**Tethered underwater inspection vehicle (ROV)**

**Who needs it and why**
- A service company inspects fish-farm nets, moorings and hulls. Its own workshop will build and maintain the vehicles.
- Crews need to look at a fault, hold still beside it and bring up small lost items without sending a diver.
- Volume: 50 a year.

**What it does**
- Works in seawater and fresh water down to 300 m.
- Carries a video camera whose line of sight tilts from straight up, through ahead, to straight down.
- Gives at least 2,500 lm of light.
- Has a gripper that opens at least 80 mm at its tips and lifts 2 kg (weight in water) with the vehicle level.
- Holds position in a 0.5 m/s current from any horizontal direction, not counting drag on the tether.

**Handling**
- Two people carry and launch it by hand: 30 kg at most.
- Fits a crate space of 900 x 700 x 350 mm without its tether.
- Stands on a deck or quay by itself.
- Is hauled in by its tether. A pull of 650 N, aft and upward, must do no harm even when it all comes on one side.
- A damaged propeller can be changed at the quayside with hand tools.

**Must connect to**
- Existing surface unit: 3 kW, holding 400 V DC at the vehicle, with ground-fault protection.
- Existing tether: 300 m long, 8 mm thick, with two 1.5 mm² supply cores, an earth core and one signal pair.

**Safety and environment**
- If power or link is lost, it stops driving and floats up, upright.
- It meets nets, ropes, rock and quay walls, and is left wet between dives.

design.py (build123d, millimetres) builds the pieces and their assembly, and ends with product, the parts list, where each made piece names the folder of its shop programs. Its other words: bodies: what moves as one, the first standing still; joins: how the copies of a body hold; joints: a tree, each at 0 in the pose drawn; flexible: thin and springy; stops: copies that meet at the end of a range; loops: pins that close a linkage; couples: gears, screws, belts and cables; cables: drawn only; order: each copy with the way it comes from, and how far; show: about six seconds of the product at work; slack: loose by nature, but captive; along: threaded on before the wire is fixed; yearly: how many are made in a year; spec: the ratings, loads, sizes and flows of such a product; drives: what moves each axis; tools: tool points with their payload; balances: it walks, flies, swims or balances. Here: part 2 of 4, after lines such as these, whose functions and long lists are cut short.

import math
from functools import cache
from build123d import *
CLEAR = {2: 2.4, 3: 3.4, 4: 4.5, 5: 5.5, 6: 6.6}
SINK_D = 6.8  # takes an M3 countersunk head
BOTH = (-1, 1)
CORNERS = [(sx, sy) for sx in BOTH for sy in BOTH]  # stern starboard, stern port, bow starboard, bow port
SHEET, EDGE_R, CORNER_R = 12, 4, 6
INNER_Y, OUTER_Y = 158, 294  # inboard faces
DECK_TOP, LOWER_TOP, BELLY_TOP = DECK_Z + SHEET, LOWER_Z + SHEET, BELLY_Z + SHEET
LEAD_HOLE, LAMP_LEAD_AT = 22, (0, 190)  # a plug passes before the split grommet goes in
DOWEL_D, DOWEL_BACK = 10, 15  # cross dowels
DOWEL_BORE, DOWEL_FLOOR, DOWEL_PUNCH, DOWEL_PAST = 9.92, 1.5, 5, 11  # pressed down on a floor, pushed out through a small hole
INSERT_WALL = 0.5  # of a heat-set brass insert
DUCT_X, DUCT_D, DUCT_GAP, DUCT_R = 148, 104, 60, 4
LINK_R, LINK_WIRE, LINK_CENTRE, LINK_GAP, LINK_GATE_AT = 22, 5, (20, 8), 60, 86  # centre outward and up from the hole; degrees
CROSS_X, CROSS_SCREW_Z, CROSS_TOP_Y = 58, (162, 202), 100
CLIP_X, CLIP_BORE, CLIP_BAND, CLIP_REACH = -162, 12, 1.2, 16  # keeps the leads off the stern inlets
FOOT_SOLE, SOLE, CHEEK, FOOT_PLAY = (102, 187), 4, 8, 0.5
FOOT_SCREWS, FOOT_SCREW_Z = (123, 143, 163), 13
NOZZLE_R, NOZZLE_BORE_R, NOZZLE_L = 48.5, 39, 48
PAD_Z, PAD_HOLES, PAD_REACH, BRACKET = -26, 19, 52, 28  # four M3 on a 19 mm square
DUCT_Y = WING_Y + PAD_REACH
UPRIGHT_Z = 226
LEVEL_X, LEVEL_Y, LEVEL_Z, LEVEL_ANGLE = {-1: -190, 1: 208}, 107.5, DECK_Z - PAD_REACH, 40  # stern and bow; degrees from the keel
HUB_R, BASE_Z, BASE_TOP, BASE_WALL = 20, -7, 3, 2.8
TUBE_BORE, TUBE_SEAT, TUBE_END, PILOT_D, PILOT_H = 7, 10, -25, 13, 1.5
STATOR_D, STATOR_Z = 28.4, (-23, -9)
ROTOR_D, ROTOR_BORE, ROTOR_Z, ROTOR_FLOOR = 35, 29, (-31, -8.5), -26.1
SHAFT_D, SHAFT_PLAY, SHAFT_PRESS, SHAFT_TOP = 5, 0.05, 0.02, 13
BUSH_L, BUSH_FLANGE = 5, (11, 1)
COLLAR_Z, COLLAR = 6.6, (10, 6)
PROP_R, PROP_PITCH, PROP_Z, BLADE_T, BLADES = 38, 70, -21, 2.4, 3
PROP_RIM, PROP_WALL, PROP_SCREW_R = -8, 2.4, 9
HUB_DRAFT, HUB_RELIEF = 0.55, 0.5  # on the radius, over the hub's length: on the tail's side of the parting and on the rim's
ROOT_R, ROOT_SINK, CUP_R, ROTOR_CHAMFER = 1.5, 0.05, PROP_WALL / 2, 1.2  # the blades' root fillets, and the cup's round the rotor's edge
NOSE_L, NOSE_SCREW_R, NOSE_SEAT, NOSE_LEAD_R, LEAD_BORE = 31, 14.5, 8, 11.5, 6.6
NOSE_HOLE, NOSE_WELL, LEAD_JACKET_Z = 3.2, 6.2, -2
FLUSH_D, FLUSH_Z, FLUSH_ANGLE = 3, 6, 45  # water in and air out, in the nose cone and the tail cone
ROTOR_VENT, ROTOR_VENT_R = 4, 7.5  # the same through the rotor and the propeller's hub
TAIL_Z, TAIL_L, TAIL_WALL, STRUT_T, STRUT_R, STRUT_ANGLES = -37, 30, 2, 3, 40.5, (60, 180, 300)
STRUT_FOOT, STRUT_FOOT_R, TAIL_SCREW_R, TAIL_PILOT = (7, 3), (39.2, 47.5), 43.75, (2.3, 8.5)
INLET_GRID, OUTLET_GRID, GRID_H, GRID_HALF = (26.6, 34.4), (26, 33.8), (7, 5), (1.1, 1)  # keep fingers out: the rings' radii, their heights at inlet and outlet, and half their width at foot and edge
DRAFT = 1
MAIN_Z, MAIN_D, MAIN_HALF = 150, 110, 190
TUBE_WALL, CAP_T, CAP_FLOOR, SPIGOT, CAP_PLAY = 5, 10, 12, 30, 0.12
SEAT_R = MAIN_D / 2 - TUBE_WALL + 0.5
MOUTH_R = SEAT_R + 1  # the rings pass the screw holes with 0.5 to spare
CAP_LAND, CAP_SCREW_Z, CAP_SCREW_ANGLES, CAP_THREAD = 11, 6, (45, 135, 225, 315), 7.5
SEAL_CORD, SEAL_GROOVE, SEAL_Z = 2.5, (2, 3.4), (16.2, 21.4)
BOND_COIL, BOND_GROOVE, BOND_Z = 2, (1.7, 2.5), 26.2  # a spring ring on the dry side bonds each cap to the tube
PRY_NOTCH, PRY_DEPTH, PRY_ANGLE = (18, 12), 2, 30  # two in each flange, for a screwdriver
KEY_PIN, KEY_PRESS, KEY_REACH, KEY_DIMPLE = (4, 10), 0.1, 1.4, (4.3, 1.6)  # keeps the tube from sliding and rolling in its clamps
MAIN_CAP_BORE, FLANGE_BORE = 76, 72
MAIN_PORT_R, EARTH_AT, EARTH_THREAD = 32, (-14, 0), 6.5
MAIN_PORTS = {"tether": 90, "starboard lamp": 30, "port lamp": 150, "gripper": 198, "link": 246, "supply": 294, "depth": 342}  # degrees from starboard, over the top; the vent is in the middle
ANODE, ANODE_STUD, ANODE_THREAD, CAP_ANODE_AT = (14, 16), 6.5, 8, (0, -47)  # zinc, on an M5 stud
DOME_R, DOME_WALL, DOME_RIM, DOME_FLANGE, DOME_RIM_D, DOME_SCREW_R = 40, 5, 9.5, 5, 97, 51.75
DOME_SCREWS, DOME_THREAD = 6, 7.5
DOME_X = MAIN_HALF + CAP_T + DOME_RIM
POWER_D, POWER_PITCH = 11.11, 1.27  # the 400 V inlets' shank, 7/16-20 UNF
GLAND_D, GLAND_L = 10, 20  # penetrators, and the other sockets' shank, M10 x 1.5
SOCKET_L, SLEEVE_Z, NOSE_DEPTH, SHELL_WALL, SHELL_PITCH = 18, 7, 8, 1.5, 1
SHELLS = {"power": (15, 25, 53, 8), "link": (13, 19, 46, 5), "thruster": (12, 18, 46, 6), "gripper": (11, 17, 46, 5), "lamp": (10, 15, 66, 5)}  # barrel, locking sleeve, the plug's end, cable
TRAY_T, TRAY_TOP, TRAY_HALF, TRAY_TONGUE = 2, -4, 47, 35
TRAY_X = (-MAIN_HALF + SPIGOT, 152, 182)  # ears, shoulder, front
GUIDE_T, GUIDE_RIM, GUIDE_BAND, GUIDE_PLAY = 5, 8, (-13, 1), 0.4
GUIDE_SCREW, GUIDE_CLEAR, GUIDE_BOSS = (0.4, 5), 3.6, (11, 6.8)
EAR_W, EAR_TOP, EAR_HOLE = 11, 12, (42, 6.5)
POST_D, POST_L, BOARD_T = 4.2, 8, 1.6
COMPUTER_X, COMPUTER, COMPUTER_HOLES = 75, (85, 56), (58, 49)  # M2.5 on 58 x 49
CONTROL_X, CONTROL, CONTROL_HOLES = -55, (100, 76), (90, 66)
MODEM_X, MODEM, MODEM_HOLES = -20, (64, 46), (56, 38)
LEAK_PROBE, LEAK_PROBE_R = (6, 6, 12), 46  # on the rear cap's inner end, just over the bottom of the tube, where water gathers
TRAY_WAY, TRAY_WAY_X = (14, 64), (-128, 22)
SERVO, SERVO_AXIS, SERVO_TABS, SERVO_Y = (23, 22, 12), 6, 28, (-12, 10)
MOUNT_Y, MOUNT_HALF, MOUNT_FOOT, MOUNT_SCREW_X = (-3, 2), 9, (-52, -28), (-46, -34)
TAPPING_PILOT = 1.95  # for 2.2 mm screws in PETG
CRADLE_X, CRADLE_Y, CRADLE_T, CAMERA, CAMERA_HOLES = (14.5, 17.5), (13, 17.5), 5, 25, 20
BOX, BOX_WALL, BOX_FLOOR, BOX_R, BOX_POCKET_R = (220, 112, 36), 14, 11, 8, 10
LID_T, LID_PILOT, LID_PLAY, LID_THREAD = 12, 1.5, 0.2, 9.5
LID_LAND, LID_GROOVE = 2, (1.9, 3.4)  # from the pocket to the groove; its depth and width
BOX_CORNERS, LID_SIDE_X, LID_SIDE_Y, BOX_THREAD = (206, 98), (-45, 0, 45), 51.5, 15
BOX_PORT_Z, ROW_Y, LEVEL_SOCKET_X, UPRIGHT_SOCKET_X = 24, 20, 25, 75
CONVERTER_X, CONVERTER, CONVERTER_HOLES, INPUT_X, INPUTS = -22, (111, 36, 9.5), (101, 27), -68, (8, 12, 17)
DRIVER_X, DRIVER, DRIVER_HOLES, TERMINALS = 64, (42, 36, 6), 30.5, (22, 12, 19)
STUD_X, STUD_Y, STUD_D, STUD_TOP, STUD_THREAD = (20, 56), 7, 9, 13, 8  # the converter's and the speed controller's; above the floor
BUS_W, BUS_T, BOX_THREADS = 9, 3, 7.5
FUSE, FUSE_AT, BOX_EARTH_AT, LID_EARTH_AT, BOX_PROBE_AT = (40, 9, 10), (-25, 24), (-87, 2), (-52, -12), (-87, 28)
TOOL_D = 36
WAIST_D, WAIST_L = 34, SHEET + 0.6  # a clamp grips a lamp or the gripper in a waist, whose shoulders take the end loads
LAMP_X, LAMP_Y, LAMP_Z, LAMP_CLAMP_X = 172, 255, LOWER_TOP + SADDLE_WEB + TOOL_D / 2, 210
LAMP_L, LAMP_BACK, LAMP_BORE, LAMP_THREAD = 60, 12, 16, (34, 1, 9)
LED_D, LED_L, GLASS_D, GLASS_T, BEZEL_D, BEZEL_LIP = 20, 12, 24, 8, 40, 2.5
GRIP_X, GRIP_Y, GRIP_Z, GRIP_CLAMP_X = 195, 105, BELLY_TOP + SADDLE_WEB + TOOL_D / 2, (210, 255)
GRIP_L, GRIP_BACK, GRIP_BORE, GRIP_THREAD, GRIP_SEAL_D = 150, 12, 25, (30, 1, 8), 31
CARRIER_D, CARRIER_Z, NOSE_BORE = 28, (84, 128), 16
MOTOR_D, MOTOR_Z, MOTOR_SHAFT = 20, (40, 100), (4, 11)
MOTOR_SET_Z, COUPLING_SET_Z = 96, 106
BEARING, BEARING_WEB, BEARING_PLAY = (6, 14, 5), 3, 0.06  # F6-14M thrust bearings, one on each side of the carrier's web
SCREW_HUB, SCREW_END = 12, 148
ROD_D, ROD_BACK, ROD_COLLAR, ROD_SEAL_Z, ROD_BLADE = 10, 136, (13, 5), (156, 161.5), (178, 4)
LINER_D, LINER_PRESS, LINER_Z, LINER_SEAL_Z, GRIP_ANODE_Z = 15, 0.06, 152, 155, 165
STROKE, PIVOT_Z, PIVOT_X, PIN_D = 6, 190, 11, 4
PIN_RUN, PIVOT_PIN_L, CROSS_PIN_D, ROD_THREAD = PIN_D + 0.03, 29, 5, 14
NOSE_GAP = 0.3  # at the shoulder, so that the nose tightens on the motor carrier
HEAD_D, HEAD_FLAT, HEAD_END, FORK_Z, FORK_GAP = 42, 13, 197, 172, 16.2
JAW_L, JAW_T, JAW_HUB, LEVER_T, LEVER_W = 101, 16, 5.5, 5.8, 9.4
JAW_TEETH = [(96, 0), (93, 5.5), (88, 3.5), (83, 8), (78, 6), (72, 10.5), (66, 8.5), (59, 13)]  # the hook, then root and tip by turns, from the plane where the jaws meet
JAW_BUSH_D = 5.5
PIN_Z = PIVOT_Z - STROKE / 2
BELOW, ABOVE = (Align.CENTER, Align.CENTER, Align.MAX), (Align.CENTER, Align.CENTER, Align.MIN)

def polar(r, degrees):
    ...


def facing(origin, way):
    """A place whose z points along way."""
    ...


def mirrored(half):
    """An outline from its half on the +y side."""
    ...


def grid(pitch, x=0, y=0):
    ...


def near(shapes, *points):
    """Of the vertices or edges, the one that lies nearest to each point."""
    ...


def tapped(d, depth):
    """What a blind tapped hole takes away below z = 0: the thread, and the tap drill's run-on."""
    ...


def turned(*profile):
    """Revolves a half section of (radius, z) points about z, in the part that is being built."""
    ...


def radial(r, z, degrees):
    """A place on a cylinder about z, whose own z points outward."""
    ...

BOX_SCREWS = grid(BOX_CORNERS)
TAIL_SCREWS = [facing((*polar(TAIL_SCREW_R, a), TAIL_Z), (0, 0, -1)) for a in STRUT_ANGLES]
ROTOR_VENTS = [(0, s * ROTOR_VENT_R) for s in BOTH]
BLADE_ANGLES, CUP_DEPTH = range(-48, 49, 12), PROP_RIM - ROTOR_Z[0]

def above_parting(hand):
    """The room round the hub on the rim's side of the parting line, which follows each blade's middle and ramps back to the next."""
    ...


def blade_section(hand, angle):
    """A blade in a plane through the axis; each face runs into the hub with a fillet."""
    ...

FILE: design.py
def propeller(hand):
    """A cup hub that slips over the rotor, with three blades of constant pitch."""
    floor, depth, sections = ROTOR_Z[0], CUP_DEPTH, [blade_section(hand, a) for a in BLADE_ANGLES]
    with BuildPart() as blade:
        loft(sections)
        with BuildSketch(Plane.XY.offset(floor - 5)) as plan:
            with BuildLine():
                Polyline(polar(PROP_R, 40), polar(HUB_R - 3, 44), polar(HUB_R - 3, -44), polar(PROP_R, -32))
                CenterArc((0, 0), PROP_R, -32, 72)
            make_face()
            fillet(near(plan.vertices(), polar(PROP_R, 40)), 6)
            fillet(near(plan.vertices(), polar(PROP_R, -32)), 11)
        extrude(amount=depth + 5, mode=Mode.INTERSECT)
    room = above_parting(hand)
    with BuildPart() as relief:  # beyond the parting the hub's draft runs the other way
        add(room)
        with Locations((0, 0, PROP_RIM + 1)):
            Cone(HUB_R, HUB_R - HUB_RELIEF, depth + 1, align=BELOW, mode=Mode.SUBTRACT)
    with BuildPart() as cup:
        with Locations((0, 0, PROP_RIM)):
            Cone(ROTOR_D / 2 + 0.15, ROTOR_D / 2 + 0.56, depth, align=BELOW)
        fillet(cup.faces().sort_by(Axis.Z)[0].edges(), CUP_R)
    with BuildPart() as prop:
        with Locations((0, 0, PROP_RIM)):
            Cone(HUB_R, HUB_R + HUB_DRAFT, depth + PROP_WALL, align=BELOW)
        add(relief.part, mode=Mode.SUBTRACT)
        for k in range(BLADES):
            add(blade.part.transformed(rotate=(0, 0, 360 * k / BLADES)))
        add(cup.part, mode=Mode.SUBTRACT)
        with Locations([(s * PROP_SCREW_R, 0) for s in BOTH]):
            Hole(CLEAR[3] / 2)
        with Locations(ROTOR_VENTS):
            Hole(ROTOR_VENT / 2)
    return prop.part


def make_right_propeller():
    return propeller(1)


def make_left_propeller():
    return propeller(-1)


def nose_scallops():
    """Open to the outside: two for the screws' heads, one for the lead."""
    with BuildSketch(Plane.XY.offset(BASE_TOP + NOSE_SEAT), mode=Mode.PRIVATE) as plan:
        for r, angle, width in ((NOSE_SCREW_R, 90, NOSE_WELL), (NOSE_SCREW_R, 270, NOSE_WELL), (NOSE_LEAD_R, 180, LEAD_BORE + 0.4)):
            SlotCenterPoint(polar((r + HUB_R + 3) / 2, angle), polar(r, angle), width)
    return plan.sketch


FLUSH_HOLE = radial(HUB_R, FLUSH_Z, FLUSH_ANGLE)


def make_nose_cone():
    """Water comes in at the tip, washes the thrust washer and is flung out through the cross hole."""
    scallops, barrel = nose_scallops(), 4
    with BuildPart() as cone:
        with BuildSketch(Plane.XZ):
            with BuildLine():
                tip = EllipticalCenterArc((0, BASE_TOP + barrel), HUB_R - 0.2, NOSE_L - barrel, 0, arc_size=90)
                Polyline(tip @ 1, (0, BASE_TOP), (HUB_R - 0.2, BASE_TOP), tip @ 0)
            make_face()
        revolve(axis=Axis.Z)
        with Locations((0, 0, BASE_TOP)):
            Cylinder(PILOT_D / 2, SHAFT_TOP + 2 - BASE_TOP, align=ABOVE, mode=Mode.SUBTRACT)
        extrude(scallops, NOSE_L, mode=Mode.SUBTRACT)
        with Locations([(0, s * NOSE_SCREW_R) for s in BOTH]):
            Hole(NOSE_HOLE / 2)
        with Locations((-NOSE_LEAD_R, 0)):
            Hole(LEAD_BORE / 2)
        with Locations(Pos(), FLUSH_HOLE):
            Hole(FLUSH_D / 2)
    return cone.part


def ogive(inset):
    """The tail cone's half section, drawn in by inset."""
    r, tip = HUB_R - inset, TAIL_Z - TAIL_L + 1.1 * inset
    with BuildSketch(Plane.XZ, mode=Mode.PRIVATE) as section:
        with BuildLine():
            flank = RadiusArc((r, TAIL_Z), (5 - inset, tip + 2.2 - 0.4 * inset), 42 - inset)
            TangentArc((0, tip), flank @ 1, tangent=(1, 0))
            Polyline((0, tip), (0, TAIL_Z), (r, TAIL_Z))
        make_face()
    return section.sketch


def make_tail_cone():
    """Three screws free it, and then the propeller, while the thruster stays on the vehicle."""
    outer, inner = ogive(0), ogive(TAIL_WALL)
    with BuildPart() as cone:
        revolve(outer, Axis.Z)
        with BuildSketch(Plane.XY.offset(TAIL_Z)):
            with PolarLocations(STRUT_R, len(STRUT_ANGLES), STRUT_ANGLES[0]):
                Rectangle(STRUT_R - HUB_R / 2, STRUT_T, align=(Align.MAX, Align.CENTER))
        extrude(amount=NOZZLE_L + TAIL_Z, dir=(0, 0, -1), taper=DRAFT * 0.6)
        with BuildSketch(Plane.XY.offset(TAIL_Z)):
            with PolarLocations(STRUT_FOOT_R[1], len(STRUT_ANGLES), STRUT_ANGLES[0]):
                RectangleRounded(STRUT_FOOT_R[1] - STRUT_FOOT_R[0], STRUT_FOOT[0], 1.5, align=(Align.MAX, Align.CENTER))
        extrude(amount=STRUT_FOOT[1], dir=(0, 0, -1), taper=DRAFT)
        with BuildSketch(Plane.XY.offset(TAIL_Z)):  # ribs that stiffen the grid between the struts
            with PolarLocations(OUTLET_GRID[-1], len(STRUT_ANGLES)):
                Rectangle(HUB_R, 2 * GRID_HALF[0], align=(Align.MAX, Align.CENTER))
        extrude(amount=GRID_H[1], dir=(0, 0, -1), taper=DRAFT)
        for r in OUTLET_GRID:
            turned((r - GRID_HALF[1], TAIL_Z - GRID_H[1]), (r + GRID_HALF[1], TAIL_Z - GRID_H[1]), (r + GRID_HALF[0], TAIL_Z), (r - GRID_HALF[0], TAIL_Z))
        revolve(inner, Axis.Z, mode=Mode.SUBTRACT)
        with Locations(TAIL_SCREWS):
            Hole(NOSE_HOLE / 2)
        Hole(FLUSH_D / 2)
    return cone.part


COLLAR_SET_Z = COLLAR_Z + COLLAR[1] / 2


def make_thruster_shaft():
    """Its knurled end is pressed into the rotor; the collar's set screw bears in the groove."""
    seat, run, groove, end = (SHAFT_D + SHAFT_PRESS) / 2, (SHAFT_D - SHAFT_PLAY) / 2, SHAFT_D / 2 - 0.5, ROTOR_Z[0] + 0.3
    with BuildPart() as shaft:
        turned((0, end), (seat - 0.3, end), (seat, end + 0.3), (seat, ROTOR_FLOOR - 0.3), (run, ROTOR_FLOOR), (run, COLLAR_SET_Z - 1.6), (groove, COLLAR_SET_Z - 1.6), (groove, COLLAR_SET_Z + 1.6), (run, COLLAR_SET_Z + 1.6),
               (run, SHAFT_TOP - 0.4), (run - 0.4, SHAFT_TOP), (0, SHAFT_TOP))
    return shaft.part


# Main housing
def cap_screws(z):
    return [radial(MAIN_D / 2 - 0.15, z, a) for a in CAP_SCREW_ANGLES]


TUBE_SCREWS = [p for s in BOTH for p in cap_screws(s * (MAIN_HALF - CAP_SCREW_Z))]
KEY_SEAT = radial(MAIN_D / 2, -CROSS_X, 90)


def make_main_tube():
    """Its seats are masked from the anodising, so that the bonding springs bear on bare metal."""
    r, half = MAIN_D / 2, MAIN_HALF
    end = [(r, half - 0.3), (r - 0.3, half), (MOUTH_R + 0.4, half), (MOUTH_R, half - 1), (MOUTH_R, half - CAP_LAND), (SEAT_R, half - CAP_LAND - 3), (SEAT_R, half - SPIGOT - 1), (r - TUBE_WALL, half - SPIGOT - 2.5)]
    with BuildPart() as body:
        turned(*end, *((x, -z) for x, z in reversed(end)))
        with Locations(TUBE_SCREWS):
            CounterSinkHole(CLEAR[3] / 2, SINK_D / 2, TUBE_WALL + 1, 90)
        with Locations(KEY_SEAT):
            Hole(KEY_DIMPLE[0] / 2, KEY_DIMPLE[1])
    return body.part


def spigot():
    """The outside of a cap from its inner end to the flange's face: lead-in, the bonding spring's groove, two seal grooves, the screws' land."""
    seal, land, r = SEAT_R - CAP_PLAY / 2, MOUTH_R - 0.05, MAIN_D / 2
    grooves = [p for z, (depth, width) in ((BOND_Z, BOND_GROOVE), *((z, SEAL_GROOVE) for z in reversed(SEAL_Z)))
               for p in ((seal, -z - width / 2), (SEAT_R - depth, -z - width / 2), (SEAT_R - depth, -z + width / 2), (seal, -z + width / 2))]
    return [(seal - 0.6, -SPIGOT), (seal, -SPIGOT + 1.5), *grooves, (seal, -CAP_LAND - 0.5), (land, 1.5 - CAP_LAND), (land, 0), (r, 0), (r, CAP_T - 1), (r - 1, CAP_T)]


def pry_notches():
    with BuildSketch(mode=Mode.PRIVATE) as plan:
        with PolarLocations(MOUTH_R + 0.1 + PRY_NOTCH[1] / 2, 2, PRY_ANGLE):
            SlotOverall(*PRY_NOTCH, rotation=90)
    return plan.sketch


LAND_HOLES = [radial(MOUTH_R, -CAP_SCREW_Z, a) for a in CAP_SCREW_ANGLES]
EAR_SCREWS = [facing((s * EAR_HOLE[0], EAR_HOLE[1], -SPIGOT), (0, 0, -1)) for s in BOTH]
EARTH_HOLE = Pos(*EARTH_AT, CAP_T - CAP_FLOOR) * Rot(Y=180)  # blind, in the floor
CAP_ANODE = Pos(*CAP_ANODE_AT, CAP_T)
CAP_PORTS = {name: Pos(*polar(MAIN_PORT_R, a), CAP_T) * Rot(Z=a + 30) for name, a in MAIN_PORTS.items()} | {"vent": Pos(Z=CAP_T)}


def make_rear_cap():
    notches = pry_notches()
    with BuildPart() as cap:
        turned(*spigot(), (0, CAP_T), (0, CAP_T - CAP_FLOOR), (MAIN_CAP_BORE / 2, CAP_T - CAP_FLOOR), (MAIN_CAP_BORE / 2, -SPIGOT))
        extrude(notches, PRY_DEPTH, mode=Mode.SUBTRACT)
        for name, port in CAP_PORTS.items():
            with Locations(port):
                Hole((POWER_D if name == "tether" else GLAND_D) / 2)
        for places, d, depth in ((LAND_HOLES + EAR_SCREWS, 3, CAP_THREAD), (EARTH_HOLE, 3, EARTH_THREAD), (CAP_ANODE, 5, ANODE_THREAD)):
            with Locations(places):
                add(tapped(d, depth), mode=Mode.SUBTRACT)
    return cap.part


DOME_SEAL_Z = CAP_T + 4.2


def make_front_flange():
    """Closes the bow end; the dome's rim seals on its short outer spigot."""
    seal, floor, top, half, notches = DOME_R - 0.15, DOME_R - 1.5, CAP_T + DOME_RIM - 1, 1.35, pry_notches()
    with BuildPart() as flange:
        turned(*spigot(), (seal, CAP_T), (seal, DOME_SEAL_Z - half), (floor, DOME_SEAL_Z - half), (floor, DOME_SEAL_Z + half), (seal, DOME_SEAL_Z + half), (seal, top - 1), (seal - 0.4, top),
               (FLANGE_BORE / 2, top), (FLANGE_BORE / 2, 2 - SPIGOT), (FLANGE_BORE / 2 + 2, -SPIGOT))
        extrude(notches, PRY_DEPTH, mode=Mode.SUBTRACT)
        with Locations(LAND_HOLES):
            add(tapped(3, CAP_THREAD), mode=Mode.SUBTRACT)
        with Locations((0, 0, CAP_T)):
            with PolarLocations(DOME_SCREW_R, DOME_SCREWS):
                add(tapped(3, DOME_THREAD), mode=Mode.SUBTRACT)
    return flange.part


DOME_RING_TOP = CAP_T + DOME_RIM


def make_dome_ring():
    """It ends level with the dome's centre, so the camera sees past it straight up and down."""
    lip, step, foot, shoulder = DOME_R + DOME_WALL + 0.4, DOME_RIM_D / 2 + 0.2, CAP_T + 0.3, CAP_T + DOME_FLANGE
    with BuildPart() as ring:
        turned((step, foot), (MAIN_D / 2, foot), (MAIN_D / 2, DOME_RING_TOP - 0.4), (MAIN_D / 2 - 0.4, DOME_RING_TOP), (lip + 1, DOME_RING_TOP), (lip, DOME_RING_TOP - 1), (lip, shoulder), (step, shoulder))
        with PolarLocations(DOME_SCREW_R, DOME_SCREWS):
            Hole(CLEAR[3] / 2)
    return ring.part


TOP_POSTS = grid(CONTROL_HOLES, CONTROL_X)
COMPUTER_POSTS, MODEM_POSTS = grid(COMPUTER_HOLES, COMPUTER_X), grid(MODEM_HOLES, MODEM_X)
MOUNT_SCREWS = [(DOME_X + x, 7) for x in MOUNT_SCREW_X]
TRAY_BACK = TRAY_X[0] + 3 * TRAY_T


def make_tray():
    """Hangs on the rear cap by two ears; its tongue lies in the guide."""
    ears, shoulder, front = TRAY_X
    bottom, bend = TRAY_TOP - TRAY_T, ears + 2 * TRAY_T
    with BuildPart() as tray:
        with BuildSketch(Plane.XY.offset(bottom)):
            Polygon(*reversed(mirrored([(TRAY_BACK, TRAY_HALF - EAR_W), (bend, TRAY_HALF - EAR_W), (bend, TRAY_HALF), (shoulder - 12, TRAY_HALF), (shoulder, TRAY_TONGUE), (front - 4, TRAY_TONGUE), (front, TRAY_TONGUE - 4)])), align=None)
            with Locations([(x, 0) for x in TRAY_WAY_X]):
                RectangleRounded(*TRAY_WAY, 5, mode=Mode.SUBTRACT)
            with Locations(TOP_POSTS + COMPUTER_POSTS + MODEM_POSTS + MOUNT_SCREWS):
                Circle(POST_D / 2, mode=Mode.SUBTRACT)
        extrude(amount=TRAY_T)
        for y in (TRAY_HALF, EAR_W - TRAY_HALF):
            with BuildSketch(Plane.XZ.offset(-y)):
                with BuildLine():
                    outer, inner = (CenterArc((bend, TRAY_TOP + TRAY_T), r, 180, 90) for r in (2 * TRAY_T, TRAY_T))
                    Polyline(outer @ 0, (ears, EAR_TOP), (ears + TRAY_T, EAR_TOP), inner @ 0)
                    Line(outer @ 1, inner @ 1)
                make_face()
            extrude(amount=EAR_W, dir=(0, -1, 0))
        with Locations([facing((ears + TRAY_T, s * EAR_HOLE[0], EAR_HOLE[1]), (1, 0, 0)) for s in BOTH]):
            Hole(CLEAR[3] / 2, TRAY_T)
    return tray.part


def make_tray_guide():
    """Slides in the tube and holds the tray's free end; it is screwed to the back of the camera mount."""
    r = MAIN_D / 2 - TUBE_WALL
    with BuildPart() as guide:
        with BuildSketch():
            Circle(r - 0.75 * GUIDE_PLAY)
            Circle(r - GUIDE_RIM, mode=Mode.SUBTRACT)
            with Locations((0, sum(GUIDE_BAND) / 2)):
                Rectangle(2 * (r - GUIDE_RIM), GUIDE_BAND[1] - GUIDE_BAND[0])
            with Locations(GUIDE_SCREW):
                RectangleRounded(9, 11, 2)
                Circle(GUIDE_CLEAR / 2, mode=Mode.SUBTRACT)
            with Locations((0, TRAY_TOP - TRAY_T / 2)):
                Rectangle(2 * TRAY_TONGUE + GUIDE_PLAY, TRAY_T + GUIDE_PLAY, mode=Mode.SUBTRACT)
            with Locations((MOUNT_SCREWS[0][1], TRAY_TOP - TRAY_T)):  # lets the clinch nuts through
                Rectangle(8, 4, mode=Mode.SUBTRACT)
        extrude(amount=GUIDE_T)
    return guide.part


def make_control_board():
    with BuildPart() as board:
        with BuildSketch():
            Rectangle(*CONTROL)
            with Locations(grid(CONTROL_HOLES)):
                Circle(3.2 / 2, mode=Mode.SUBTRACT)
        extrude(amount=BOARD_T)
    return board.part


SERVO_MID = SERVO_AXIS - SERVO[0] / 2
SERVO_SCREWS = [facing((SERVO_MID + s * SERVO_TABS / 2, MOUNT_Y[1], 0), (0, 1, 0)) for s in BOTH]
GUIDE_HOLE = facing((MOUNT_FOOT[0], *GUIDE_SCREW), (-1, 0, 0))
CAMERA_SCREWS = [facing((CRADLE_X[1], s * CAMERA_HOLES / 2, s * CAMERA_HOLES / 2), (1, 0, 0)) for s in BOTH]


def make_camera_mount():
    """Holds the tilt servo at the dome's centre, which is the origin."""
    nose = SERVO_MID + SERVO_TABS / 2 + 3.5
    with BuildPart() as mount:
        with BuildSketch(Plane.XZ.offset(-MOUNT_Y[1])) as arm:
            Polygon((MOUNT_FOOT[0], TRAY_TOP), (MOUNT_FOOT[1] + 1, TRAY_TOP), (MOUNT_FOOT[1] + 5, -MOUNT_HALF), (nose, -MOUNT_HALF), (nose, MOUNT_HALF), (MOUNT_FOOT[0], MOUNT_HALF), align=None)
            fillet(arm.vertices().group_by(Axis.X)[-1], 5)
            with Locations((SERVO_MID, 0)):
                Rectangle(SERVO[0] + 0.5, SERVO[2] + 0.5, mode=Mode.SUBTRACT)
        extrude(amount=MOUNT_Y[1] - MOUNT_Y[0])
        with Locations((MOUNT_FOOT[0], MOUNT_Y[0], TRAY_TOP)):
            Box(MOUNT_FOOT[1] - MOUNT_FOOT[0], 16, 6, align=Align.MIN)
            Box(*GUIDE_BOSS, MOUNT_HALF - TRAY_TOP, align=Align.MIN)
        with Locations(GUIDE_HOLE):
            Hole(2.5 / 2, GUIDE_BOSS[0] - 1.5)
        with Locations([(x - DOME_X, y, MOUNT_HALF) for x, y in MOUNT_SCREWS]):
            Hole(CLEAR[3] / 2)
        with Locations(SERVO_SCREWS):
            Hole(TAPPING_PILOT / 2, 6)
    return mount.part


SPLINE_D, SPLINE_PRESS, SPLINE_END = 4.8, 0.04, CRADLE_Y[0] + 2.5  # the servo's 21-tooth spline bites into the cradle; it is drawn without teeth


def make_camera_cradle():
    back, end = CRADLE_X[1] - CRADLE_T, -CAMERA / 2 - 0.5
    with BuildPart() as cradle:
        with BuildSketch(Plane.XZ.offset(-CRADLE_Y[1])):
            Circle(SERVO_AXIS)
            Polygon((0, -SERVO_AXIS), (CRADLE_X[0], -CAMERA / 2), (CRADLE_X[0], CAMERA / 2), (0, SERVO_AXIS), align=None)
        extrude(amount=CRADLE_Y[1] - CRADLE_Y[0])
        with BuildSketch():  # thick at the camera's screws, hollow where it passes the mount
            Polygon((back, CRADLE_Y[1]), (back, 7), (CRADLE_X[0], 4.5), (CRADLE_X[0], -4.5), (back, -7), (back, end), (CRADLE_X[1], end), (CRADLE_X[1], CRADLE_Y[1]), align=None)
        extrude(amount=CAMERA / 2, both=True)
        with Locations(facing((0, CRADLE_Y[0], 0), (0, -1, 0))):
            CounterBoreHole(CLEAR[2] / 2, (SPLINE_D - SPLINE_PRESS) / 2, SPLINE_END - CRADLE_Y[0], 10)
        with Locations(CAMERA_SCREWS):
            Hole(TAPPING_PILOT / 2, CRADLE_T)
    return cradle.part


# Power box
LID_SCREWS = BOX_SCREWS + [(x, s * LID_SIDE_Y) for s in BOTH for x in LID_SIDE_X]
CONVERTER_SCREWS = [p for s in BOTH for p in grid(CONVERTER_HOLES, CONVERTER_X, s * ROW_Y)]
DRIVER_SCREWS = [p for s in BOTH for p in grid((DRIVER_HOLES, DRIVER_HOLES), DRIVER_X, s * ROW_Y)]
BUS_YS = [row * ROW_Y + s * STUD_Y for row in BOTH for s in BOTH]  # minus and plus of each row
THRUSTER_PORTS = [facing((sx * x, sy * BOX[1] / 2, BOX_PORT_Z), (0, sy, 0)) for x in (UPRIGHT_SOCKET_X, LEVEL_SOCKET_X) for sx, sy in CORNERS]
SUPPLY_PORT, LINK_PORT, BOX_VENT, BOX_ANODE = (facing((sx * BOX[0] / 2, sy * ROW_Y, BOX_PORT_Z), (sx, 0, 0)) for sx, sy in CORNERS)
BOX_EARTH, LID_EARTH = Pos(*BOX_EARTH_AT, BOX_FLOOR) * Rot(Z=180), Pos(*LID_EARTH_AT, -LID_PILOT) * Rot(X=180)
BOX_FEET = [facing((x, y, 0), (0, 0, -1)) for x, y in BOX_SCREWS]


def box_plan(out):
    """Length, width and corner radius of the box's pocket, grown by out."""
    return BOX[0] - 2 * (BOX_WALL - out), BOX[1] - 2 * (BOX_WALL - out), BOX_POCKET_R + out


def make_power_box():
    """Converters and speed controllers bolt to its floor, which the sea cools from below; all is wired from above, with the lid off."""
    with BuildPart() as case:
        with BuildSketch():
            RectangleRounded(*BOX[:2], BOX_R)
        extrude(amount=BOX[2])
        with BuildSketch(Plane.XY.offset(BOX[2])):
            RectangleRounded(*box_plan(0))
        extrude(amount=BOX_FLOOR - BOX[2], mode=Mode.SUBTRACT)
        with BuildSketch(Plane.XY.offset(BOX[2])):
            RectangleRounded(*box_plan(LID_LAND + LID_GROOVE[1]))
            RectangleRounded(*box_plan(LID_LAND), mode=Mode.SUBTRACT)
        extrude(amount=-LID_GROOVE[0], mode=Mode.SUBTRACT)
        for ports, d in (([*THRUSTER_PORTS, LINK_PORT, BOX_VENT], GLAND_D), (SUPPLY_PORT, POWER_D)):
            with Locations(ports):
                Hole(d / 2, BOX_WALL + 1)
        for places, d, depth in (([(x, y, BOX[2]) for x, y in LID_SCREWS], 4, LID_THREAD), ([*((x, y, BOX_FLOOR) for x, y in CONVERTER_SCREWS + DRIVER_SCREWS), BOX_EARTH], 3, BOX_THREADS),
                                 (BOX_FEET, 5, BOX_THREAD), (BOX_ANODE, 5, ANODE_THREAD)):
            with Locations(places):
                add(tapped(d, depth), mode=Mode.SUBTRACT)
    return case.part


def make_box_lid():
    """z = 0 on its sealing face; a pilot enters the box."""
    with BuildPart() as lid:
        with BuildSketch():
            RectangleRounded(*BOX[:2], BOX_R)
        extrude(amount=LID_T)
        with BuildSketch():
            RectangleRounded(*box_plan(-LID_PLAY))
        extrude(amount=-LID_PILOT)
        chamfer(lid.faces().sort_by(Axis.Z)[0].edges(), 0.5)
        with Locations(LID_SCREWS):
            Hole(CLEAR[4] / 2)
        with Locations(LID_EARTH):
            add(tapped(3, EARTH_THREAD), mode=Mode.SUBTRACT)
    return lid.part


def make_bus_bar():
    """Bolts from a converter's stud to a speed controller's, metal on metal, under spring washers."""
    pitch = STUD_X[1] - STUD_X[0]
    with BuildPart() as bar:
        with BuildSketch():
            RectangleRounded(pitch + BUS_W, BUS_W, 2)
            with Locations([(s * pitch / 2, 0) for s in BOTH]):
                Circle(CLEAR[4] / 2, mode=Mode.SUBTRACT)
        extrude(amount=BUS_T)
    return bar.part


# Lamp
GLASS_Z = LAMP_L - GLASS_T
LAMP_SEAL_Z, LAMP_THREAD_Z = GLASS_Z + GLASS_T / 2, LAMP_L - LAMP_THREAD[2]


def waist(z):
    """Profile points of a clamp's seat about z."""
    return [(TOOL_D / 2, z - WAIST_L / 2), (WAIST_D / 2, z - WAIST_L / 2), (WAIST_D / 2, z + WAIST_L / 2), (TOOL_D / 2, z + WAIST_L / 2)]


def make_lamp_body():
    r, thread, glass, led = TOOL_D / 2, LAMP_THREAD[0] / 2, GLASS_D / 2 + 0.1, LED_D / 2 + 0.05
    with BuildPart() as body:
        turned((GLAND_D / 2, 0), (r - 4, 0), (r, 4), *waist(LAMP_CLAMP_X - LAMP_X),
               (r, LAMP_THREAD_Z - 3), (thread - 0.8, LAMP_THREAD_Z - 3), (thread - 0.8, LAMP_THREAD_Z), (thread, LAMP_THREAD_Z), (thread, LAMP_L - 0.7), (thread - 0.7, LAMP_L),
               (glass + 0.4, LAMP_L), (glass, LAMP_L - 0.8), (glass, LAMP_SEAL_Z + 1.35), (GLASS_D / 2 + 1.5, LAMP_SEAL_Z + 1.35), (GLASS_D / 2 + 1.5, LAMP_SEAL_Z - 1.35), (glass, LAMP_SEAL_Z - 1.35), (glass, GLASS_Z),
               (led, GLASS_Z), (led, GLASS_Z - LED_L), (LAMP_BORE / 2, GLASS_Z - LED_L), (LAMP_BORE / 2, LAMP_BACK), (GLAND_D / 2, LAMP_BACK))
    return body.part


def make_lamp_bezel():
    r, thread, top, lip = BEZEL_D / 2, LAMP_THREAD[0] / 2, LAMP_L + BEZEL_LIP, LED_D / 2 + 0.5
    with BuildPart() as bezel:
        turned((thread, LAMP_THREAD_Z), (r - 0.5, LAMP_THREAD_Z), (r, LAMP_THREAD_Z + 0.5), (r, top - 1.5), (r - 1.5, top), (lip + 1.5, top), (lip, top - 1.5), (lip, LAMP_L), (thread + 0.2, LAMP_L), (thread + 0.2, LAMP_L - 2.5), (thread, LAMP_L - 2.5))
    return bezel.part


# Gripper
NOSE_Z = CARRIER_Z[1]
GRIP_SEAL_Z, GRIP_LAND_Z = GRIP_L - 5, GRIP_L - 10
WEB_Z = (NOSE_Z - BEARING[2] - BEARING_WEB, NOSE_Z - BEARING[2])
HUB_Z = WEB_Z[0] - BEARING[2]
ROD_STOP_Z = ROD_BACK + ROD_COLLAR[1] + STROKE
MOTOR_SETS = [radial(MOTOR_D / 2 + 3, MOTOR_SET_Z, a) for a in (0, 90)]
COUPLING_SET = radial(MOTOR_SHAFT[0] / 2 - 0.5 + 4, COUPLING_SET_Z, 0)
PIVOT_HOLES = [facing((s * PIVOT_X, HEAD_FLAT, PIVOT_Z), (0, 1, 0)) for s in BOTH]
PIN_WAY = facing((0, HEAD_FLAT, PIN_Z), (0, 1, 0))  # the cross pin is driven in here, and out through the other cheek
GRIP_ANODE = radial(HEAD_D / 2, GRIP_ANODE_Z, 0)


def make_gripper_body():
    r, seal, thread, seat = TOOL_D / 2, GRIP_SEAL_D / 2, GRIP_THREAD[0] / 2, CARRIER_D / 2
    with BuildPart() as body:
        turned((GLAND_D / 2, 0), (r - 2, 0), (r, 2), *(p for x in GRIP_CLAMP_X for p in waist(x - GRIP_X)),
               (r, GRIP_L), (seal + 0.4, GRIP_L), (seal, GRIP_L - 1), (seal, GRIP_LAND_Z - 1), (thread, GRIP_LAND_Z - 1), (thread, NOSE_Z), (thread + 0.2, NOSE_Z), (thread + 0.2, NOSE_Z - 3),
               (seat, NOSE_Z - 3), (seat, CARRIER_Z[0]), (GRIP_BORE / 2, CARRIER_Z[0]), (GRIP_BORE / 2, GRIP_BACK), (GLAND_D / 2, GRIP_BACK))
    return body.part

def make_gripper_nose():
    """Screws into the body and clamps the motor carrier there, holds the rod's liner, and forks for the jaws."""
    r, seal, thread, floor = HEAD_D / 2, GRIP_SEAL_D / 2 - 0.05, GRIP_THREAD[0] / 2, GRIP_SEAL_D / 2 - 1.5
    relief, way = NOSE_Z + GRIP_THREAD[2], ROD_D / 2 + 0.25
    with BuildPart() as nose:
        turned((NOSE_BORE / 2, NOSE_Z), (thread - 0.7, NOSE_Z), (thread, NOSE_Z + 0.7), (thread, relief), (thread - 0.8, relief), (thread - 0.8, GRIP_LAND_Z), (seal, GRIP_LAND_Z),
               (seal, GRIP_SEAL_Z - 1.35), (floor, GRIP_SEAL_Z - 1.35), (floor, GRIP_SEAL_Z + 1.35), (seal, GRIP_SEAL_Z + 1.35), (seal, GRIP_L + NOSE_GAP), (TOOL_D / 2, GRIP_L + NOSE_GAP), (r, GRIP_L + 8), (r, HEAD_END - 3), (r - 3, HEAD_END),
               (FORK_GAP / 2, HEAD_END), (FORK_GAP / 2, FORK_Z), (LINER_D / 2 + 0.4, FORK_Z), (LINER_D / 2, FORK_Z - 1), (LINER_D / 2, LINER_Z), (way, LINER_Z), (way, ROD_STOP_Z), (NOSE_BORE / 2, ROD_STOP_Z))
        with Locations((0, 0, FORK_Z)):
            Box(HEAD_D, FORK_GAP, HEAD_D, align=ABOVE, mode=Mode.SUBTRACT)
            with Locations([(0, s * (HEAD_FLAT + 5)) for s in BOTH]):
                Box(HEAD_D, 10, HEAD_D, align=ABOVE, mode=Mode.SUBTRACT)
        with Locations(PIVOT_HOLES):
            Hole(PIN_RUN / 2)
        with Locations(PIN_WAY):
            Hole(CLEAR[CROSS_PIN_D] / 2)
        with Locations(GRIP_ANODE):
            add(tapped(5, ANODE_THREAD), mode=Mode.SUBTRACT)
    return nose.part


def make_rod_liner():
    """The rod and its two seals run in this, so that nothing slides on wet aluminium; the sea presses it on its shoulder."""
    r, pilot, bore, floor = (LINER_D + LINER_PRESS) / 2, LINER_D / 2 - 0.05, ROD_D / 2 + 0.03, LINER_D / 2 - 1.2
    with BuildPart() as liner:
        turned((bore + 0.5, LINER_Z), (pilot - 0.4, LINER_Z), (pilot, LINER_Z + 0.8), (pilot, LINER_SEAL_Z - 1), (floor, LINER_SEAL_Z - 1), (floor, LINER_SEAL_Z + 1), (pilot, LINER_SEAL_Z + 1),
               (pilot, LINER_SEAL_Z + 2), (r, LINER_SEAL_Z + 3), (r, FORK_Z), (bore, FORK_Z), (bore, LINER_Z + 1.2))
    return liner.part


def make_motor_carrier():
    r, (back, front), motor, seat, journal = CARRIER_D / 2 - 0.03, CARRIER_Z, MOTOR_D / 2 + 0.02, (BEARING[1] + BEARING_PLAY) / 2, BEARING[0] / 2 + 0.05
    with BuildPart() as carrier:
        turned((motor + 0.4, back), (r - 0.4, back), (r, back + 0.4), (r, front - 0.4), (r - 0.4, front), (seat + 0.4, front), (seat, front - 0.4), (seat, WEB_Z[1]), (journal, WEB_Z[1]), (journal, WEB_Z[0]), (seat, WEB_Z[0]),
               (seat, MOTOR_Z[1]), (motor, MOTOR_Z[1]), (motor, back + 0.4))
        with Locations([p * Pos(Z=2) for p in MOTOR_SETS]):
            Hole(3 / 2, 6)
    return carrier.part


def make_lead_screw():
    hub, journal, back = SCREW_HUB / 2, BEARING[0] / 2, MOTOR_Z[1] + 1
    with BuildPart() as screw:
        turned((0, back), (hub - 0.4, back), (hub, back + 0.4), (hub, HUB_Z), (journal, HUB_Z), (journal, NOSE_Z - 1.5),
               (journal - 0.7, NOSE_Z - 1.5), (journal - 0.7, NOSE_Z), (journal, NOSE_Z), (journal, SCREW_END - 0.7), (journal - 0.7, SCREW_END), (0, SCREW_END))
        with Locations((0, 0, back)):
            Cylinder(MOTOR_SHAFT[0] / 2 + 0.01, MOTOR_SHAFT[1], align=ABOVE, mode=Mode.SUBTRACT)
        with Locations(COUPLING_SET * Pos(Z=1)):
            Hole(3 / 2, hub)
    return screw.part


def make_push_rod():
    r, collar, floor, end = ROD_D / 2 - 0.025, ROD_COLLAR[0] / 2, ROD_D / 2 - 1.2, PIN_Z + CROSS_PIN_D
    grooves = [p for z in ROD_SEAL_Z for p in ((r, z - 1), (floor, z - 1), (floor, z + 1), (r, z + 1))]
    with BuildPart() as rod:
        turned((0, ROD_BACK), (collar - 0.4, ROD_BACK), (collar, ROD_BACK + 0.4), (collar, ROD_BACK + ROD_COLLAR[1]), (r, ROD_BACK + ROD_COLLAR[1]), *grooves, (r, end - 1), (r - 1, end), (0, end))
        with Locations([(0, s * (ROD_BLADE[1] / 2 + 5), ROD_BLADE[0]) for s in BOTH]):
            Box(20, 10, 20, align=ABOVE, mode=Mode.SUBTRACT)
        with Locations(facing((0, 0, PIN_Z), (0, 1, 0))):
            Hole(CROSS_PIN_D / 2)
        with Locations(facing((0, 0, ROD_BACK), (0, 0, -1))):
            add(tapped(6, ROD_THREAD), mode=Mode.SUBTRACT)
    return rod.part


def make_jaw():
    """The pivot is the origin; x runs to the tip, y outward. Turned over, it is the other jaw."""
    shut, pin = -PIVOT_X, Vector(-STROKE / 2, -PIVOT_X)
    teeth = [(x, shut + y) for x, y in JAW_TEETH]
    with BuildPart() as jaw:
        with BuildSketch() as finger:
            with BuildLine():
                Polyline((JAW_L, shut + 5), (JAW_L, shut), *teeth, (30, 0), (0, -3.5), (0, JAW_HUB - 1))
                ThreePointArc((0, JAW_HUB - 1), (55, 10), (JAW_L, shut + 5))
            make_face()
            Circle(JAW_HUB)
            fillet(near(finger.vertices(), *teeth[1::2], (30, 0), (4.5, -3), (2, 5.3)), 2.2)
            fillet(near(finger.vertices(), (JAW_L, shut + 5), (JAW_L, shut)), 1.5)
        extrude(amount=JAW_T)
        with BuildSketch(Plane.XY.offset(JAW_T)):
            SlotCenterPoint(pin * 0.505, pin * 1.01, LEVER_W)
            SlotCenterPoint(pin * 0.98, pin * 1.01, CROSS_PIN_D + 0.15, mode=Mode.SUBTRACT)
        extrude(amount=-LEVER_T)
        Hole(JAW_BUSH_D / 2)
    return jaw.part


# Standard parts. Screws, nuts and pins are A4 stainless; screws in metal threads carry a locking patch, which is not drawn
def hexagon(across, z, height, mode=Mode.ADD):
    with BuildSketch(Plane.XY.offset(z), mode=Mode.PRIVATE) as flats:
        RegularPolygon(across / 2, 6, major_radius=False)
    extrude(flats.sketch, height, mode=mode)


def shank(d, length):
    return [(0, -length), (0.38 * d, -length), (d / 2, 0.12 * d - length)]


@cache
def button_screw(d, length):  # ISO 7380
    r, h = 0.95 * d, 0.55 * d
    with BuildPart() as screw:
        turned(*shank(d, length), (d / 2, 0), (r, 0), (r, 0.15 * h), (0.8 * r, 0.6 * h), (0.42 * r, h), (0, h))
        hexagon(0.62 * d, 0.3 * h, h, Mode.SUBTRACT)
    return screw.part


@cache
def cap_screw(d, length):  # ISO 4762
    r = {2: 1.9, 2.5: 2.25, 3: 2.75, 4: 3.5, 5: 4.25, 6: 5}[d]
    with BuildPart() as screw:
        turned(*shank(d, length), (d / 2, 0), (r, 0), (r, 0.9 * d), (0.9 * r, d), (0, d))
        hexagon(0.8 * d, 0.45 * d, d, Mode.SUBTRACT)
    return screw.part


@cache
def countersunk_screw(d, length):  # ISO 10642
    with BuildPart() as screw:
        turned(*shank(d, length), (d / 2, -0.62 * d), (1.12 * d, 0), (0, 0))
        hexagon(2 * d / 3, -0.44 * d, d, Mode.SUBTRACT)
    return screw.part


@cache
def set_screw(d, length):  # ISO 4026
    with BuildPart() as screw:
        turned(*shank(d, length), (d / 2, 0), (0, 0))
        hexagon(d / 2, -0.39 * d, d, Mode.SUBTRACT)
    return screw.part


@cache
def tapping_screw(d, length):
    with BuildPart() as screw:
        turned((0, -length), (0.1 * d, -length), (d / 2, 0.8 * d - length), (d / 2, 0), (0.95 * d, 0), (0.95 * d, 0.48 * d), (0.62 * d, 0.83 * d), (0, 0.83 * d))
        with Locations((0, 0, 0.4 * d)):
            with PolarLocations(0, 2, angular_range=180):
                Box(d, 0.22 * d, d, align=ABOVE, mode=Mode.SUBTRACT)
    return screw.part


@cache
def nut(d, across, height, insert=0.0):
    with BuildPart() as part:
        hexagon(across, 0, height)
        if insert:
            Cylinder(0.47 * across, height + insert, align=ABOVE)
        Hole(d / 2)
    return part.part


@cache
def sleeve(bore, outside, length):
    """A washer, a clinch standoff or a ring, standing on z = 0."""
    with BuildPart() as part:
        Cylinder(outside / 2, length, align=ABOVE)
        if bore:
            Hole(bore / 2)
    return part.part


@cache
def dowel_pin(d, length):  # ISO 2338
    with BuildPart() as pin:
        Cylinder(d / 2, length, align=ABOVE)
        chamfer(pin.edges().filter_by(GeomType.CIRCLE), d / 10)
    return pin.part


@cache
def o_ring(bore, cord):
    with BuildPart() as ring:
        Torus((bore + cord) / 2, cord / 2)
    return ring.part


@cache
def stepped(*profile):
    """A bought round part from its half section."""
    with BuildPart() as part:
        turned(*profile)
    return part.part


# Bought units
def grommet():
    r, bore, lip = LEAD_HOLE / 2, LEAD_HOLE / 2 - 1.5, 1.5
    return stepped((bore, -lip), (r, -lip), (r + 1, 0), (r, 0), (r, SHEET), (r + 1, SHEET), (r, SHEET + lip), (bore, SHEET + lip))


@cache
def cable_clip():
    """A P-clip; its screw hole is the origin, its loop lies toward +y."""
    r = CLIP_BORE / 2 + CLIP_BAND
    with BuildPart() as clip:
        with BuildSketch(Plane.YZ):
            with Locations((-5, 0)):
                Rectangle(CLIP_REACH + 5, 2 * CLIP_BAND, align=Align.MIN)
            with Locations((CLIP_REACH, r)):
                Circle(r)
                Circle(CLIP_BORE / 2, mode=Mode.SUBTRACT)
        extrude(amount=5, both=True)
        Hole(CLEAR[4] / 2)
    return clip.part


LUG_T, LUG_REACH, LUG_H = 0.8, 6, 7


@cache
def earth_lug():
    with BuildPart() as lug:
        with BuildSketch():
            SlotCenterPoint((0, LUG_REACH / 2), (0, 0), 6)
            Circle(CLEAR[3] / 2, mode=Mode.SUBTRACT)
        extrude(amount=LUG_T)
        with Locations((0, LUG_REACH)):
            Cylinder(2.2, LUG_H, align=ABOVE)
    return lug.part


DOWEL_L = SHEET - 2 * DOWEL_FLOOR


@cache
def cross_dowel():
    """Its slot shows how the thread lies while it is pressed in."""
    with BuildPart() as dowel:
        add(dowel_pin(DOWEL_D, DOWEL_L).moved(Pos(Z=-DOWEL_L / 2)))
        with Locations(Rot(X=90)):
            Hole(5 / 2)
        with Locations((0, 0, DOWEL_L / 2)):
            Box(1.2, DOWEL_D, 2, mode=Mode.SUBTRACT)
    return dowel.part


def insert(d, length):
    r = d / 2 + INSERT_WALL
    return stepped((d / 2, -length), (r, -length), (r, 0), (d / 2, 0))


@cache
def anode():
    (d, h), stud = ANODE, 5
    with BuildPart() as zinc:
        turned(*shank(stud, ANODE_STUD), (stud / 2, 0), (d / 2, 0), (d / 2, h - 1), (d / 2 - 1, h), (0, h))
        hexagon(5, h - 5, 5, Mode.SUBTRACT)
    return zinc.part


@cache
def stator():
    """Nine potted teeth on a hub."""
    with BuildPart() as core:
        with BuildSketch(Plane.XY.offset(STATOR_Z[0])):
            Circle(STATOR_D / 2)
            with PolarLocations(STATOR_D / 2, 9):
                Rectangle(5, 1.4, mode=Mode.SUBTRACT)
            Circle(TUBE_SEAT / 2 + 0.02, mode=Mode.SUBTRACT)
        extrude(amount=STATOR_Z[1] - STATOR_Z[0])
    return core.part


@cache
def rotor():
    """A steel bell lined with twelve magnets."""
    ring = ROTOR_D / 2 - 1.2
    with BuildPart() as bell:
        turned((SHAFT_D / 2, ROTOR_Z[0]), (ROTOR_D / 2 - ROTOR_CHAMFER, ROTOR_Z[0]), (ROTOR_D / 2, ROTOR_Z[0] + ROTOR_CHAMFER), (ROTOR_D / 2, ROTOR_Z[1]),
               (ROTOR_BORE / 2, ROTOR_Z[1]), (ROTOR_BORE / 2, ROTOR_FLOOR), (SHAFT_D / 2, ROTOR_FLOOR))
        with Locations((0, 0, STATOR_Z[0])):
            with PolarLocations(ring, 12):
                Box(3, 1.5, 20, align=(Align.MAX, Align.CENTER, Align.MIN), mode=Mode.SUBTRACT)
        with Locations([(s * PROP_SCREW_R, 0) for s in BOTH]):
            Hole(3 / 2)
        with Locations(ROTOR_VENTS):
            Hole(ROTOR_VENT / 2)
    return bell.part


@cache
def collar():
    with BuildPart() as ring:
        add(sleeve(SHAFT_D, *COLLAR))
        with Locations(radial(COLLAR[0] / 2, COLLAR[1] / 2, 0)):
            Hole(3 / 2, COLLAR[0] / 2)
    return ring.part


def flanged_bush():
    r, (flange, t) = SHAFT_D / 2, BUSH_FLANGE
    return stepped((r, t), (r, t - BUSH_L), (TUBE_BORE / 2 + 0.02, t - BUSH_L), (TUBE_BORE / 2 + 0.02, 0), (flange / 2, 0), (flange / 2, t))


@cache
def port_fitting(thread, across, bore, *nose):
    """Screws into a cap from outside; nose is the half section above the hexagon. Its own O-ring under the hexagon is not drawn."""
    with BuildPart() as fitting:
        turned((0, -CAP_FLOOR), (thread / 2 - 0.6, -CAP_FLOOR), (thread / 2, 0.6 - CAP_FLOOR), (thread / 2, 3), *nose, (0, nose[-1][1]))
        hexagon(across, 0, 6)
        if bore:
            Hole(bore / 2)
    return fitting.part


def penetrator():
    return port_fitting(GLAND_D, 14, LEAD_BORE, (6, 6), (6, GLAND_L - 4), (4.5, GLAND_L))


def vent_plug():
    return port_fitting(GLAND_D, 14, 0, (6, 6), (6, 13), (5, 14))


def depth_gauge():
    return port_fitting(GLAND_D, 14, 0, (6.5, 6), (6.5, 10), (2, 10), (2, 8))


@cache
def socket(shell):
    """A threaded barrel round a keyed recess; the contacts in its floor are not drawn."""
    r, floor = SHELLS[shell][0] / 2, SOCKET_L - NOSE_DEPTH - 0.5
    shank_d, across = (POWER_D, 16) if shell == "power" else (GLAND_D, 14)
    with BuildPart() as part:
        add(port_fitting(shank_d, across, 0, (r, 6), (r, SOCKET_L), (r - SHELL_WALL, SOCKET_L), (r - SHELL_WALL, floor)))
        with Locations((r - SHELL_WALL, 0, floor)):
            Box(1.6, 1.5, NOSE_DEPTH - 1, align=ABOVE)
    return part.part


PIN_END = SOCKET_L + 10


@cache
def plug(shell):
    """Moulded on its lead. The locking sleeve, which turns on it and screws over the socket's barrel, is drawn in one with it."""
    barrel, outside, end, cable = SHELLS[shell]
    nose, tip, (tail, tail_r) = barrel / 2 - SHELL_WALL - 0.05, SOCKET_L - NOSE_DEPTH, (3, 10) if shell == "power" else (16, cable / 2 + 1.5)
    with BuildPart() as part:
        turned((0, tip), (nose - 0.5, tip), (nose, tip + 0.5), (nose, SOCKET_L), (barrel / 2, SOCKET_L), (barrel / 2, SLEEVE_Z), (outside / 2 - 1.2, SLEEVE_Z), (outside / 2, SLEEVE_Z + 5),
               (outside / 2, end - tail), (tail_r, end), (cable / 2, end), (cable / 2, PIN_END), (0, PIN_END))
        with Locations((nose, 0, tip)):
            Box(1.8, 1.7, NOSE_DEPTH - 1, align=ABOVE, mode=Mode.SUBTRACT)
    return part.part


def lid_seal():
    """As it lies round the inner wall of its groove."""
    with BuildSketch(mode=Mode.PRIVATE) as plan:
        RectangleRounded(*box_plan(LID_LAND + SEAL_CORD / 2))
    path = plan.wire()
    with BuildPart() as ring:
        with BuildSketch(Plane(origin=path @ 0, z_dir=path % 0)):
            Circle(SEAL_CORD / 2)
        sweep(path=path)
    return ring.part


def dome():
    """About the front flange's origin."""
    centre = CAP_T + DOME_RIM
    with BuildPart() as port:
        with BuildSketch(Plane.XZ):
            with BuildLine():
                inner, outer = (CenterArc((0, centre), r, 0, 90) for r in (DOME_R, DOME_R + DOME_WALL))
                Polyline(inner @ 0, (DOME_R, CAP_T), (DOME_RIM_D / 2, CAP_T), (DOME_RIM_D / 2, CAP_T + DOME_FLANGE), (DOME_R + DOME_WALL, CAP_T + DOME_FLANGE), outer @ 0)
                Line(inner @ 1, outer @ 1)
            make_face()
        revolve(axis=Axis.Z)
    return port.part


@cache
def module(size, holes, hole, *blocks):
    """A bought circuit board with its larger parts, each (x, y, length, width, height)."""
    with BuildPart() as board:
        with BuildSketch():
            RectangleRounded(*size, 3)
            with Locations(grid(holes)):
                Circle(hole / 2, mode=Mode.SUBTRACT)
        extrude(amount=BOARD_T)
        for x, y, *box in blocks:
            with Locations((x, y, BOARD_T)):
                Box(*box, align=ABOVE)
    return board.part


def computer():
    return module(COMPUTER, COMPUTER_HOLES, 2.7, (0, 0, 22, 22, 9), (-32, 10, 21, 16, 13.5), (-34, -10, 17, 14, 15), (0, -24, 50, 5, 8), (38, 0, 4, 22, 5))


def modem():
    return module(MODEM, MODEM_HOLES, 3.2, (0, 0, 24, 34, 8), (23, 0, 16, 16, 13), (-26, 0, 9, 12, 10))


@cache
def converter():
    with BuildPart() as brick:
        Box(*CONVERTER, align=ABOVE)
        with Locations((INPUT_X - CONVERTER_X, 0)):  # shrouded input terminals
            Box(*INPUTS, align=ABOVE)
        with Locations(grid(CONVERTER_HOLES)):
            Hole(CLEAR[3] / 2)
        with Locations([(STUD_X[0] - CONVERTER_X, s * STUD_Y, STUD_TOP) for s in BOTH]):
            Cylinder(STUD_D / 2, STUD_TOP, align=BELOW)
            Hole(4 / 2, STUD_THREAD)
    return brick.part


@cache
def speed_controller():
    """Four channels on one base plate, with a terminal block for the phases and two studs for the bus."""
    with BuildPart() as unit:
        Box(*DRIVER, align=ABOVE)
        with Locations(((DRIVER[0] - TERMINALS[0]) / 2, 0)):
            Box(*TERMINALS, align=ABOVE)
        with Locations(grid((DRIVER_HOLES, DRIVER_HOLES))):
            Hole(CLEAR[3] / 2)
        with Locations([(STUD_X[1] - DRIVER_X, s * STUD_Y, STUD_TOP) for s in BOTH]):
            Cylinder(STUD_D / 2, STUD_TOP, align=BELOW)
            Hole(4 / 2, STUD_THREAD)
    return unit.part


def servo_case():
    with BuildPart() as case:
        with Locations((SERVO_MID, sum(SERVO_Y) / 2, 0)):
            Box(*SERVO)
        with Locations((SERVO_MID, MOUNT_Y[1] + 1, 0)):
            Box(SERVO_TABS + 5, 2, SERVO[2])
        with Locations(SERVO_SCREWS):
            Hole(2.3 / 2)
        with Locations(facing((0, SERVO_Y[1], 0), (0, 1, 0))):
            Hole((SPLINE_D + 0.06) / 2, 8)
    return case.part


def servo_output():
    """Along z, from the top of the case."""
    r, top = SPLINE_D / 2, SPLINE_END - SERVO_Y[1]
    return stepped((0, -7.9), (r, -7.9), (r, top), (1, top), (1, top - 5.5), (0, top - 5.5))


def camera():
    """Along z, from the back of its board."""
    with BuildPart() as unit:
        Box(CAMERA, CAMERA, BOARD_T, align=ABOVE)
        Box(13, 13, 7, align=ABOVE)
        Cylinder(6, 15.5, align=ABOVE)
        with Locations((0, 0, 15.5)):
            Hole(4, 1)
        with Locations(grid((CAMERA_HOLES, CAMERA_HOLES))):
            Hole(2.3 / 2)
    return unit.part


def led_module():
    """It stands clear of the glass, which the sea presses on its seat."""
    r, back, front = LED_D / 2, GLASS_Z - LED_L, GLASS_Z - 0.5
    return stepped((0, back), (r, back), (r, front), (r - 1, front), (3, back + 4), (0, back + 4))


def gear_motor():
    r, (back, front), bore = MOTOR_D / 2, MOTOR_Z, MOTOR_SHAFT[0] / 2 + 0.02
    return stepped((0, back), (r, back), (r, front), (bore, front), (bore, front - 10), (0, front - 10))


def motor_shaft():
    with BuildPart() as shaft:
        with Locations((0, 0, MOTOR_Z[1] - 9.9)):
            Cylinder(MOTOR_SHAFT[0] / 2, MOTOR_SHAFT[1] + 9.9, align=ABOVE)
        with Locations((MOTOR_SHAFT[0] / 2 - 0.5, 0, MOTOR_Z[1] + 2)):
            Box(2, 4, MOTOR_SHAFT[1], align=(Align.MIN, Align.CENTER, Align.MIN), mode=Mode.SUBTRACT)
    return shaft.part


def grooved_pin():
    """The swell of its three grooves is drawn as a band."""
    r, half, band = CROSS_PIN_D / 2, JAW_T / 2, ROD_BLADE[1] / 2
    side = [(0, half), (r - 0.5, half), (r, half - 0.5), (r, band), (r + 0.04, band - 0.5)]
    return stepped(*side, *((x, -z) for x, z in reversed(side)))


E_CLIP, CLIP_GROOVE_Z = (3.2, 7, 0.6), -2 * HEAD_FLAT - 0.2  # DIN 6799: groove, outside, thickness


def pivot_pin():
    r, groove, low = PIN_D / 2, E_CLIP[0] / 2, CLIP_GROOVE_Z - E_CLIP[2] - 0.05
    return stepped(*shank(PIN_D, PIVOT_PIN_L), (r, low), (groove, low), (groove, CLIP_GROOVE_Z), (r, CLIP_GROOVE_Z), (r, 0), (r + 1, 0), (r + 1, 1), (0, 1))


@cache
def e_clip():
    """Open toward -x."""
    with BuildPart() as clip:
        add(sleeve(*E_CLIP))
        Box(E_CLIP[1], 0.85 * E_CLIP[0], 2, align=(Align.MAX, Align.CENTER, Align.CENTER), mode=Mode.SUBTRACT)
    return clip.part


@cache
def ring_arc(r, d, start, degrees):
    """A length of a ring of round section, about z."""
    with BuildPart() as arc:
        with BuildSketch(Plane.XZ.rotated((0, 0, start))):
            with Locations((r, 0)):
                Circle(d / 2)
        revolve(axis=Axis.Z, revolution_arc=degrees)
    return arc.part


def bridle_ring():
    with BuildPart() as link:
        Torus(LINK_R, LINK_WIRE / 2)
        add(ring_arc(LINK_R, LINK_WIRE + 2, LINK_GATE_AT - LINK_GAP / 2, LINK_GAP))
    return link.part


# Where the units stand. Lists by side begin with starboard.
def athwart(x, y, z, up=1):
    """A place whose z points to the bow and whose y points up (or down)."""
    return Plane(origin=(x, y, z), x_dir=(0, up, 0), z_dir=(1, 0, 0)).location


TURNS = [Rot(Z=0), Rot(Z=180)]
OVER = Rot(X=180)
OUTER = [turn * Plane.XZ.offset(OUTER_Y).location for turn in TURNS]
FEET = [place * Pos(Z=SHEET / 2) * Rot(Y=a) for place in OUTER for a in (0, 180)]
FOOT_BOLTS = [place * Pos(sx * x, FOOT_SCREW_Z, SHEET + CHEEK) for place in OUTER for sx in BOTH for x in FOOT_SCREWS]
UPRIGHTS = [Plane(origin=(sx * DUCT_X, sy * DUCT_Y, UPRIGHT_Z), x_dir=(0, -sy, 0), z_dir=(0, 0, -1)).location * Pos(Z=-PAD_Z) for sx, sy in CORNERS]
LEVELS = [Plane(origin=(LEVEL_X[sx], sy * LEVEL_Y, LEVEL_Z), x_dir=(0, 0, 1), z_dir=(sx * polar(1, LEVEL_ANGLE)[0], -sy * polar(1, LEVEL_ANGLE)[1], 0)).location * Pos(Z=-PAD_Z) for sx, sy in CORNERS]
THRUSTERS = UPRIGHTS + LEVELS
RIGHT_HANDED, LEFT_HANDED = (0, 3, 4, 7), (1, 2, 5, 6)
MAIN, BOX_AT = Pos(Z=MAIN_Z), Pos(Z=BELLY_TOP)
REAR, FRONT = (MAIN * turn * athwart(MAIN_HALF, 0, 0) for turn in reversed(TURNS))
REAR_PORTS = {name: REAR * port for name, port in CAP_PORTS.items()}
CAP_SCREWS = [end * p for end in (REAR, FRONT) for p in cap_screws(-CAP_SCREW_Z)]
LID, FLOOR = BOX_AT * Pos(Z=BOX[2]), BOX_AT * Pos(Z=BOX_FLOOR)
STUDS = [FLOOR * Pos(x, y, STUD_TOP + BUS_T) for y in BUS_YS for x in STUD_X]
LEAK_PROBE_AT = REAR * Pos(0, -LEAK_PROBE_R, -SPIGOT) * OVER
TILT = Pos(DOME_X, 0, MAIN_Z)
LAMPS = [athwart(LAMP_X, sy * LAMP_Y, LAMP_Z) for sy in BOTH]
GRIPPER = athwart(GRIP_X, GRIP_Y, GRIP_Z)
BEARINGS = [GRIPPER * Pos(Z=WEB_Z[0]) * OVER, GRIPPER * Pos(Z=WEB_Z[1])]
JAWS = [GRIPPER * turn * Plane(origin=(PIVOT_X, -JAW_T / 2, PIVOT_Z), x_dir=(0, 0, 1), z_dir=(0, 1, 0)).location for turn in TURNS]
